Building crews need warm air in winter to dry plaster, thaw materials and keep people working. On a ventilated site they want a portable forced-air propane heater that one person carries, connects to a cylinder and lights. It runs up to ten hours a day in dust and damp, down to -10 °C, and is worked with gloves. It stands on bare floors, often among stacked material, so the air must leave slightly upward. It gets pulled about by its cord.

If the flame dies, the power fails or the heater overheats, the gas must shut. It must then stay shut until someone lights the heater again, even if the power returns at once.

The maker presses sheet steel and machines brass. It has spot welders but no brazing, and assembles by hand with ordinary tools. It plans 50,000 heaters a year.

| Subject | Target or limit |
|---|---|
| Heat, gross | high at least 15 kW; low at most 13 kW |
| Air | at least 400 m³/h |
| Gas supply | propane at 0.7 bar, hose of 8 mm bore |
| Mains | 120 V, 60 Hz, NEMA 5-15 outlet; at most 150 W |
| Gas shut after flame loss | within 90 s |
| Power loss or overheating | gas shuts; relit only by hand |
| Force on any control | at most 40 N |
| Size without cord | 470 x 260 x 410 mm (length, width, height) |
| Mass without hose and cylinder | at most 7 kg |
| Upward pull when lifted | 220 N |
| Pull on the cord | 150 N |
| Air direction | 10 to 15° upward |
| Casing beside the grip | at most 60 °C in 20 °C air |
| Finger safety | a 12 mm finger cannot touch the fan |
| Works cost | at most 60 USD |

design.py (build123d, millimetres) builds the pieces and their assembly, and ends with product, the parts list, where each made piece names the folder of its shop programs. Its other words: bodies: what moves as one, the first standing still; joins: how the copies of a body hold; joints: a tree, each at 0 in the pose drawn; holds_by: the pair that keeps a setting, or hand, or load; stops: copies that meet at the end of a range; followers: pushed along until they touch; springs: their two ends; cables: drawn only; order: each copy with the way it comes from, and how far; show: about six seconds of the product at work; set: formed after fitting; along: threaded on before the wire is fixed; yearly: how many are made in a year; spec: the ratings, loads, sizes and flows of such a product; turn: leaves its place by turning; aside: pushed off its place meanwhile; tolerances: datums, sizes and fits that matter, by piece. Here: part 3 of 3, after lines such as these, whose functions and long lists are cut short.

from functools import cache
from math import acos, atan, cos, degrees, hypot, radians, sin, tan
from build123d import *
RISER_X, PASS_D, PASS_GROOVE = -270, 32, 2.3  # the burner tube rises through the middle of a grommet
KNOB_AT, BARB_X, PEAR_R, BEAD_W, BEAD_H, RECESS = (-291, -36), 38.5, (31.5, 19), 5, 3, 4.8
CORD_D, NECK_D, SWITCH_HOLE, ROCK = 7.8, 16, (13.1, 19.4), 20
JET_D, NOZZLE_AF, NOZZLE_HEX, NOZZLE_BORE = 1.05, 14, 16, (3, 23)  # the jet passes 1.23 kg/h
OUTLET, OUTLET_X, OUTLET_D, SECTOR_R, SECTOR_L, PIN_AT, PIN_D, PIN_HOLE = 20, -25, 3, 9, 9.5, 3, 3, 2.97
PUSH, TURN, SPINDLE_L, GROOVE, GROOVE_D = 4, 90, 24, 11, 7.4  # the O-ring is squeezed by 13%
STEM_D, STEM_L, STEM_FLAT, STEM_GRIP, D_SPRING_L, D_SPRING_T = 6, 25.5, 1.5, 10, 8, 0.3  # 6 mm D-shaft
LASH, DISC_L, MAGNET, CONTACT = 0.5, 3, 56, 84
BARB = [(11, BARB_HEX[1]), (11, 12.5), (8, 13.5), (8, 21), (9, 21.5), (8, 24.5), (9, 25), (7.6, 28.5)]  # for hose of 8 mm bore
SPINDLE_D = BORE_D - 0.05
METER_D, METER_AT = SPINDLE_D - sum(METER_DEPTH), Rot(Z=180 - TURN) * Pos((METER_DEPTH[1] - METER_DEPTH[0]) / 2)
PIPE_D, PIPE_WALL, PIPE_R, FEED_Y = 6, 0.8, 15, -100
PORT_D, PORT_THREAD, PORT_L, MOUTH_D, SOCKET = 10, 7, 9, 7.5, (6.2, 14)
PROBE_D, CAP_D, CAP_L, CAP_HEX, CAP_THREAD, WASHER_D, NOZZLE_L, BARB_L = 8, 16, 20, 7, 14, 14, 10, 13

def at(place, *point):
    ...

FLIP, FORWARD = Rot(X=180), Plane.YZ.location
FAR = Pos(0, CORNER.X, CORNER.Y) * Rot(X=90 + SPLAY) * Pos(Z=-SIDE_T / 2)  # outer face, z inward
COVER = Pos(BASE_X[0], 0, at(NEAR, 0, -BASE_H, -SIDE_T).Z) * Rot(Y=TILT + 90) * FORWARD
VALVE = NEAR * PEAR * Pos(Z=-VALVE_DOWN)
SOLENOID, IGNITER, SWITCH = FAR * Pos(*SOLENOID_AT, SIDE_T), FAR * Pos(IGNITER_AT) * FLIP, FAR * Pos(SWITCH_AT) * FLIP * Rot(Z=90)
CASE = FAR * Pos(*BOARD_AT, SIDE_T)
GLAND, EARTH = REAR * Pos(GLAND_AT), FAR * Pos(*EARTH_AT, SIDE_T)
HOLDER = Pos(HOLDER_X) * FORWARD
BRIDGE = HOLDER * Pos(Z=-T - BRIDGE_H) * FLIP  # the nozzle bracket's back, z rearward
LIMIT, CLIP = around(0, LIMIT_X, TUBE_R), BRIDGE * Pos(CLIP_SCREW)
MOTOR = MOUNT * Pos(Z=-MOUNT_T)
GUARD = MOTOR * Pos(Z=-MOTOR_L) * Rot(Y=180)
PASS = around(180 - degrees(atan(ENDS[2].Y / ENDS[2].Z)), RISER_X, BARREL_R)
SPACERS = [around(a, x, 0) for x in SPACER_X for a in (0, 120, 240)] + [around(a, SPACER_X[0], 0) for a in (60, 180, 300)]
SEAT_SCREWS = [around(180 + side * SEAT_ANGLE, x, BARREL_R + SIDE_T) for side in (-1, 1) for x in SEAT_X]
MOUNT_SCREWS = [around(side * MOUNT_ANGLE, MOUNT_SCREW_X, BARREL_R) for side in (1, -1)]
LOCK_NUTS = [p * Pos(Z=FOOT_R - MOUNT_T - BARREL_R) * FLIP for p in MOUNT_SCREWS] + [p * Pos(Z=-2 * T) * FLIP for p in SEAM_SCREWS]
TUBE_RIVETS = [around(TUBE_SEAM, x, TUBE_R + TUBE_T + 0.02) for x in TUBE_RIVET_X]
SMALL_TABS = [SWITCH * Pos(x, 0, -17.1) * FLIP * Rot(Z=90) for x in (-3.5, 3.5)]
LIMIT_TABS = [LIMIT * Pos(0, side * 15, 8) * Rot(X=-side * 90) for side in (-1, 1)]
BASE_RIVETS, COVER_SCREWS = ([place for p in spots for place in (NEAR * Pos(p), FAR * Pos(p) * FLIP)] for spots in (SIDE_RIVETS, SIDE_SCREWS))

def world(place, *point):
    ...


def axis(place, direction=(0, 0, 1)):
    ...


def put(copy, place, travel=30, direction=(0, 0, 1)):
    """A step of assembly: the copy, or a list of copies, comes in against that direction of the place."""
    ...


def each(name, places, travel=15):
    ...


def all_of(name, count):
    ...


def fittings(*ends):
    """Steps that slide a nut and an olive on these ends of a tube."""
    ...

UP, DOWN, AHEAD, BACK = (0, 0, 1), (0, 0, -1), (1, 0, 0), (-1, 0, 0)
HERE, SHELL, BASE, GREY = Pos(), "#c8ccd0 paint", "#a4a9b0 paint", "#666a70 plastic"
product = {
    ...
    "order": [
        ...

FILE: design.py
        {"group": "burner", "steps": [
            put("Combustion tube-1", HERE), *each("Tube rivet", TUBE_RIVETS), *each("Spacer", SPACERS),
            {"group": "holder", "steps": [put("Flame holder-1", HOLDER), put("Flame spreader-1", HOLDER)]}, put("@holder", BRIDGE),
            {"group": "jet", "steps": [
                put("Nozzle bracket-1", BRIDGE), put("Nozzle-1", BRIDGE), put("Nozzle lock washer-1", HOLDER), put("Nozzle nut-1", HOLDER),
                {"group": "probe", "steps": [put("Thermocouple-1", BRIDGE), put("Burner nut-1", HOLDER, 45)]},
                put("@probe", BRIDGE, 45), put("Burner nut-2", HOLDER, 45), put(["Electrode-1", "Lead clip-1"], BRIDGE, 45), put(["Burner screw-1", "Burner screw-4"], BRIDGE)]},
            put("@jet", BRIDGE, 40), put(["Burner screw-2", "Burner screw-3"], BRIDGE), put("Limit switch-1", LIMIT), put(all_of("Limit screw", 2), LIMIT)]},
        {"group": "trough", "steps": [  # the burner tube is hooked through its hole, and slid back while the burner goes in
            put("Lower shell-1", HERE), put(["Grommet-1", "Motor grommet-1", "Spark grommet-1"], HERE),
            {"put": ["Burner tube-1"], "turn": {"at": world(PASS), "axis": axis(PASS, (0, -1, 0)), "angle": 30},
             "path": [axis(PASS * Rot(Y=-30), move) for move in ((0, 0, -22), (-70, 0, 0))] + [axis(HERE, (0, 0, 100))]}, *fittings(4),
            {"put": ["@burner"], "path": [axis(HERE, (1.2, 0, 0)), axis(HERE, (0, 0, 120))],
             "aside": {name: axis(HERE, ((PIPE_D - PASS_D) / 2, 0, 0)) for name in ("Burner tube-1", "Tube nut-4", "Olive-4")}},
            *[put(f"Spacer screw-{k + 1}", SPACERS[k], 15) for k in (1, 2, 4, 5)], *each("Limit receptacle", LIMIT_TABS, 8),
            {"put": ["Tube grommet-1"], "along": "Burner tube-1"}, *fittings(3)]},
        {"put": ["@trough"], "path": [axis(HERE, (-SOCKET[1] - 1, 0, 0)), axis(PASS, (0, 0, -80))]},
        *each("Base screw", SEAT_SCREWS), put("Thermocouple nut-1", VALVE * FLIP, 12),
        put(["Igniter-1", "Igniter button-1"], IGNITER, 45), put("Panel nut-1", FAR, 45),  # after the tube nut, whose spanner swings there
        {"group": "blower", "steps": [
            put(["Motor-1", "Motor shaft-1"], MOTOR), put("Motor bracket-1", MOTOR, 60), put(all_of("Motor lock washer", 3), MOTOR), put(all_of("Motor screw", 3), MOTOR),
            *[put(name, MOTOR) for name in ("Fan washer-1", "Fan-1", "Fan washer-2", "Fan nut-1")],
            {"group": "guard", "steps": [put("Guard spiral-1", GUARD), put(all_of("Guard spoke", 3), GUARD)]},
            put("@guard", GUARD), put(all_of("Guard washer", 3), GUARD), put(all_of("Motor lock washer", 6)[3:], GUARD), put(all_of("Guard screw", 3), GUARD)]},
        put("@blower", HERE, 120), *each("Mount screw", MOUNT_SCREWS), *each("Lock nut", LOCK_NUTS)[:2], *each("Switch receptacle", SMALL_TABS, 8),
        *[put(name, EARTH, 15) for name in ("Earth tag-2", "Earth tag-3", "Serrated washer-2", "Earth nut-2")],
        {"group": "board", "steps": [put("Board case-1", CASE), put("Circuit board-1", CASE), put("Case lid-1", CASE)]},  # wired under the open base
        put("@board", CASE, 80, (0, -1, 0)), put(all_of("Board screw", 2), CASE * FLIP),
        put("Upper shell-1", HERE, 120), put(all_of("Seam screw", 8), HERE), *each("Lock nut", LOCK_NUTS)[2:], put(["Spacer screw-1", "Spacer screw-4"], HERE),
        put(all_of("Rim lock washer", 6), GUARD), put(all_of("Rim screw", 6), GUARD),
        {"group": "handle", "steps": [put("Handle-1", HERE), put("Grip cover-1", FLIP, 60), put(all_of("Grip screw", 2), FLIP)]},
        put("@handle", HERE), put(all_of("Handle screw", 4), HERE, 90),

        put("Base cover-1", COVER), *each("Cover screw", COVER_SCREWS),
        {"group": "dial", "steps": [put("Knob-1", VALVE), put("Knob clip-1", VALVE * FLIP)]}, put("@dial", VALVE),
    ],
    "show": [
        {"move": {"switch": ROCK}, "seconds": 0.3},
        {"move": {"fan": 720}, "seconds": 1.2, "steady": True},
        {"move": {"fan": 1080, "knob.slide": -PUSH}, "seconds": 0.6, "steady": True},
        {"move": {"fan": 1260, "spark": 5}, "seconds": 0.3, "steady": True},
        {"move": {"fan": 1620, "spark": 0}, "seconds": 0.6, "steady": True},
        {"move": {"fan": 1980, "knob.slide": 0}, "seconds": 0.6, "steady": True},
        {"move": {"fan": 2880, "knob.turn": TURN}, "seconds": 1.5, "steady": True},
        {"move": {"fan": 3600, "knob.turn": 0}, "seconds": 1.2, "steady": True},
    ],

    "tolerances": {  # the jet sets the high heat, the metering grooves the low one; the O-ring's groove is to ISO 3601-2
        "Nozzle": {"features": [{"at": (0, 0, 1 - NOZZLE_L), "d": JET_D, "size": "H9"}]},
        "Spindle": {"datums": [(0, STEM_D / 2 + 1, 0), (0, SPINDLE_D / 2, -GROOVE / 2), (-STEM_FLAT, 0, STEM_L - STEM_GRIP / 2)],
                    "features": [{"at": (0, 0, -GROOVE - 1), "d": GROOVE_D, "size": "h9"},
                                 *[{"at": at(METER_AT, 0, 0, z), "d": METER_D, "size": "h9", "position": 0.03} for z in (-OUTLET, PUSH - OUTLET)]]},
    },
    "spec": {
        "volts": 120, "watts": 95, "grams": 5900, "hot": {"Flame spreader-1": 700, "Combustion tube-1": 350},  # the tube is that hot only at its mouth
        # gas comes by hose from a regulator on the cylinder
        "flows": [{"of": "propane", "bar": 0.7, "in": world(VALVE, BARB_X, 0, BARB[-1][1] - 1), "out": world(BRIDGE, 0, 0, 4 - NOZZLE_L),
                   "open": {"knob.slide": -PUSH}, "shut": {"knob.slide": 0}, "bore": 1}],
        "work": [{"drive": "knob.slide", "by": "hand", "out": "disc", "travel": PUSH - LASH}],
        "loads": [{"on": "Handle-1", "newtons": 220, "way": UP}, {"in": "Valve body-1", "bar": 0.7}],
    },
}
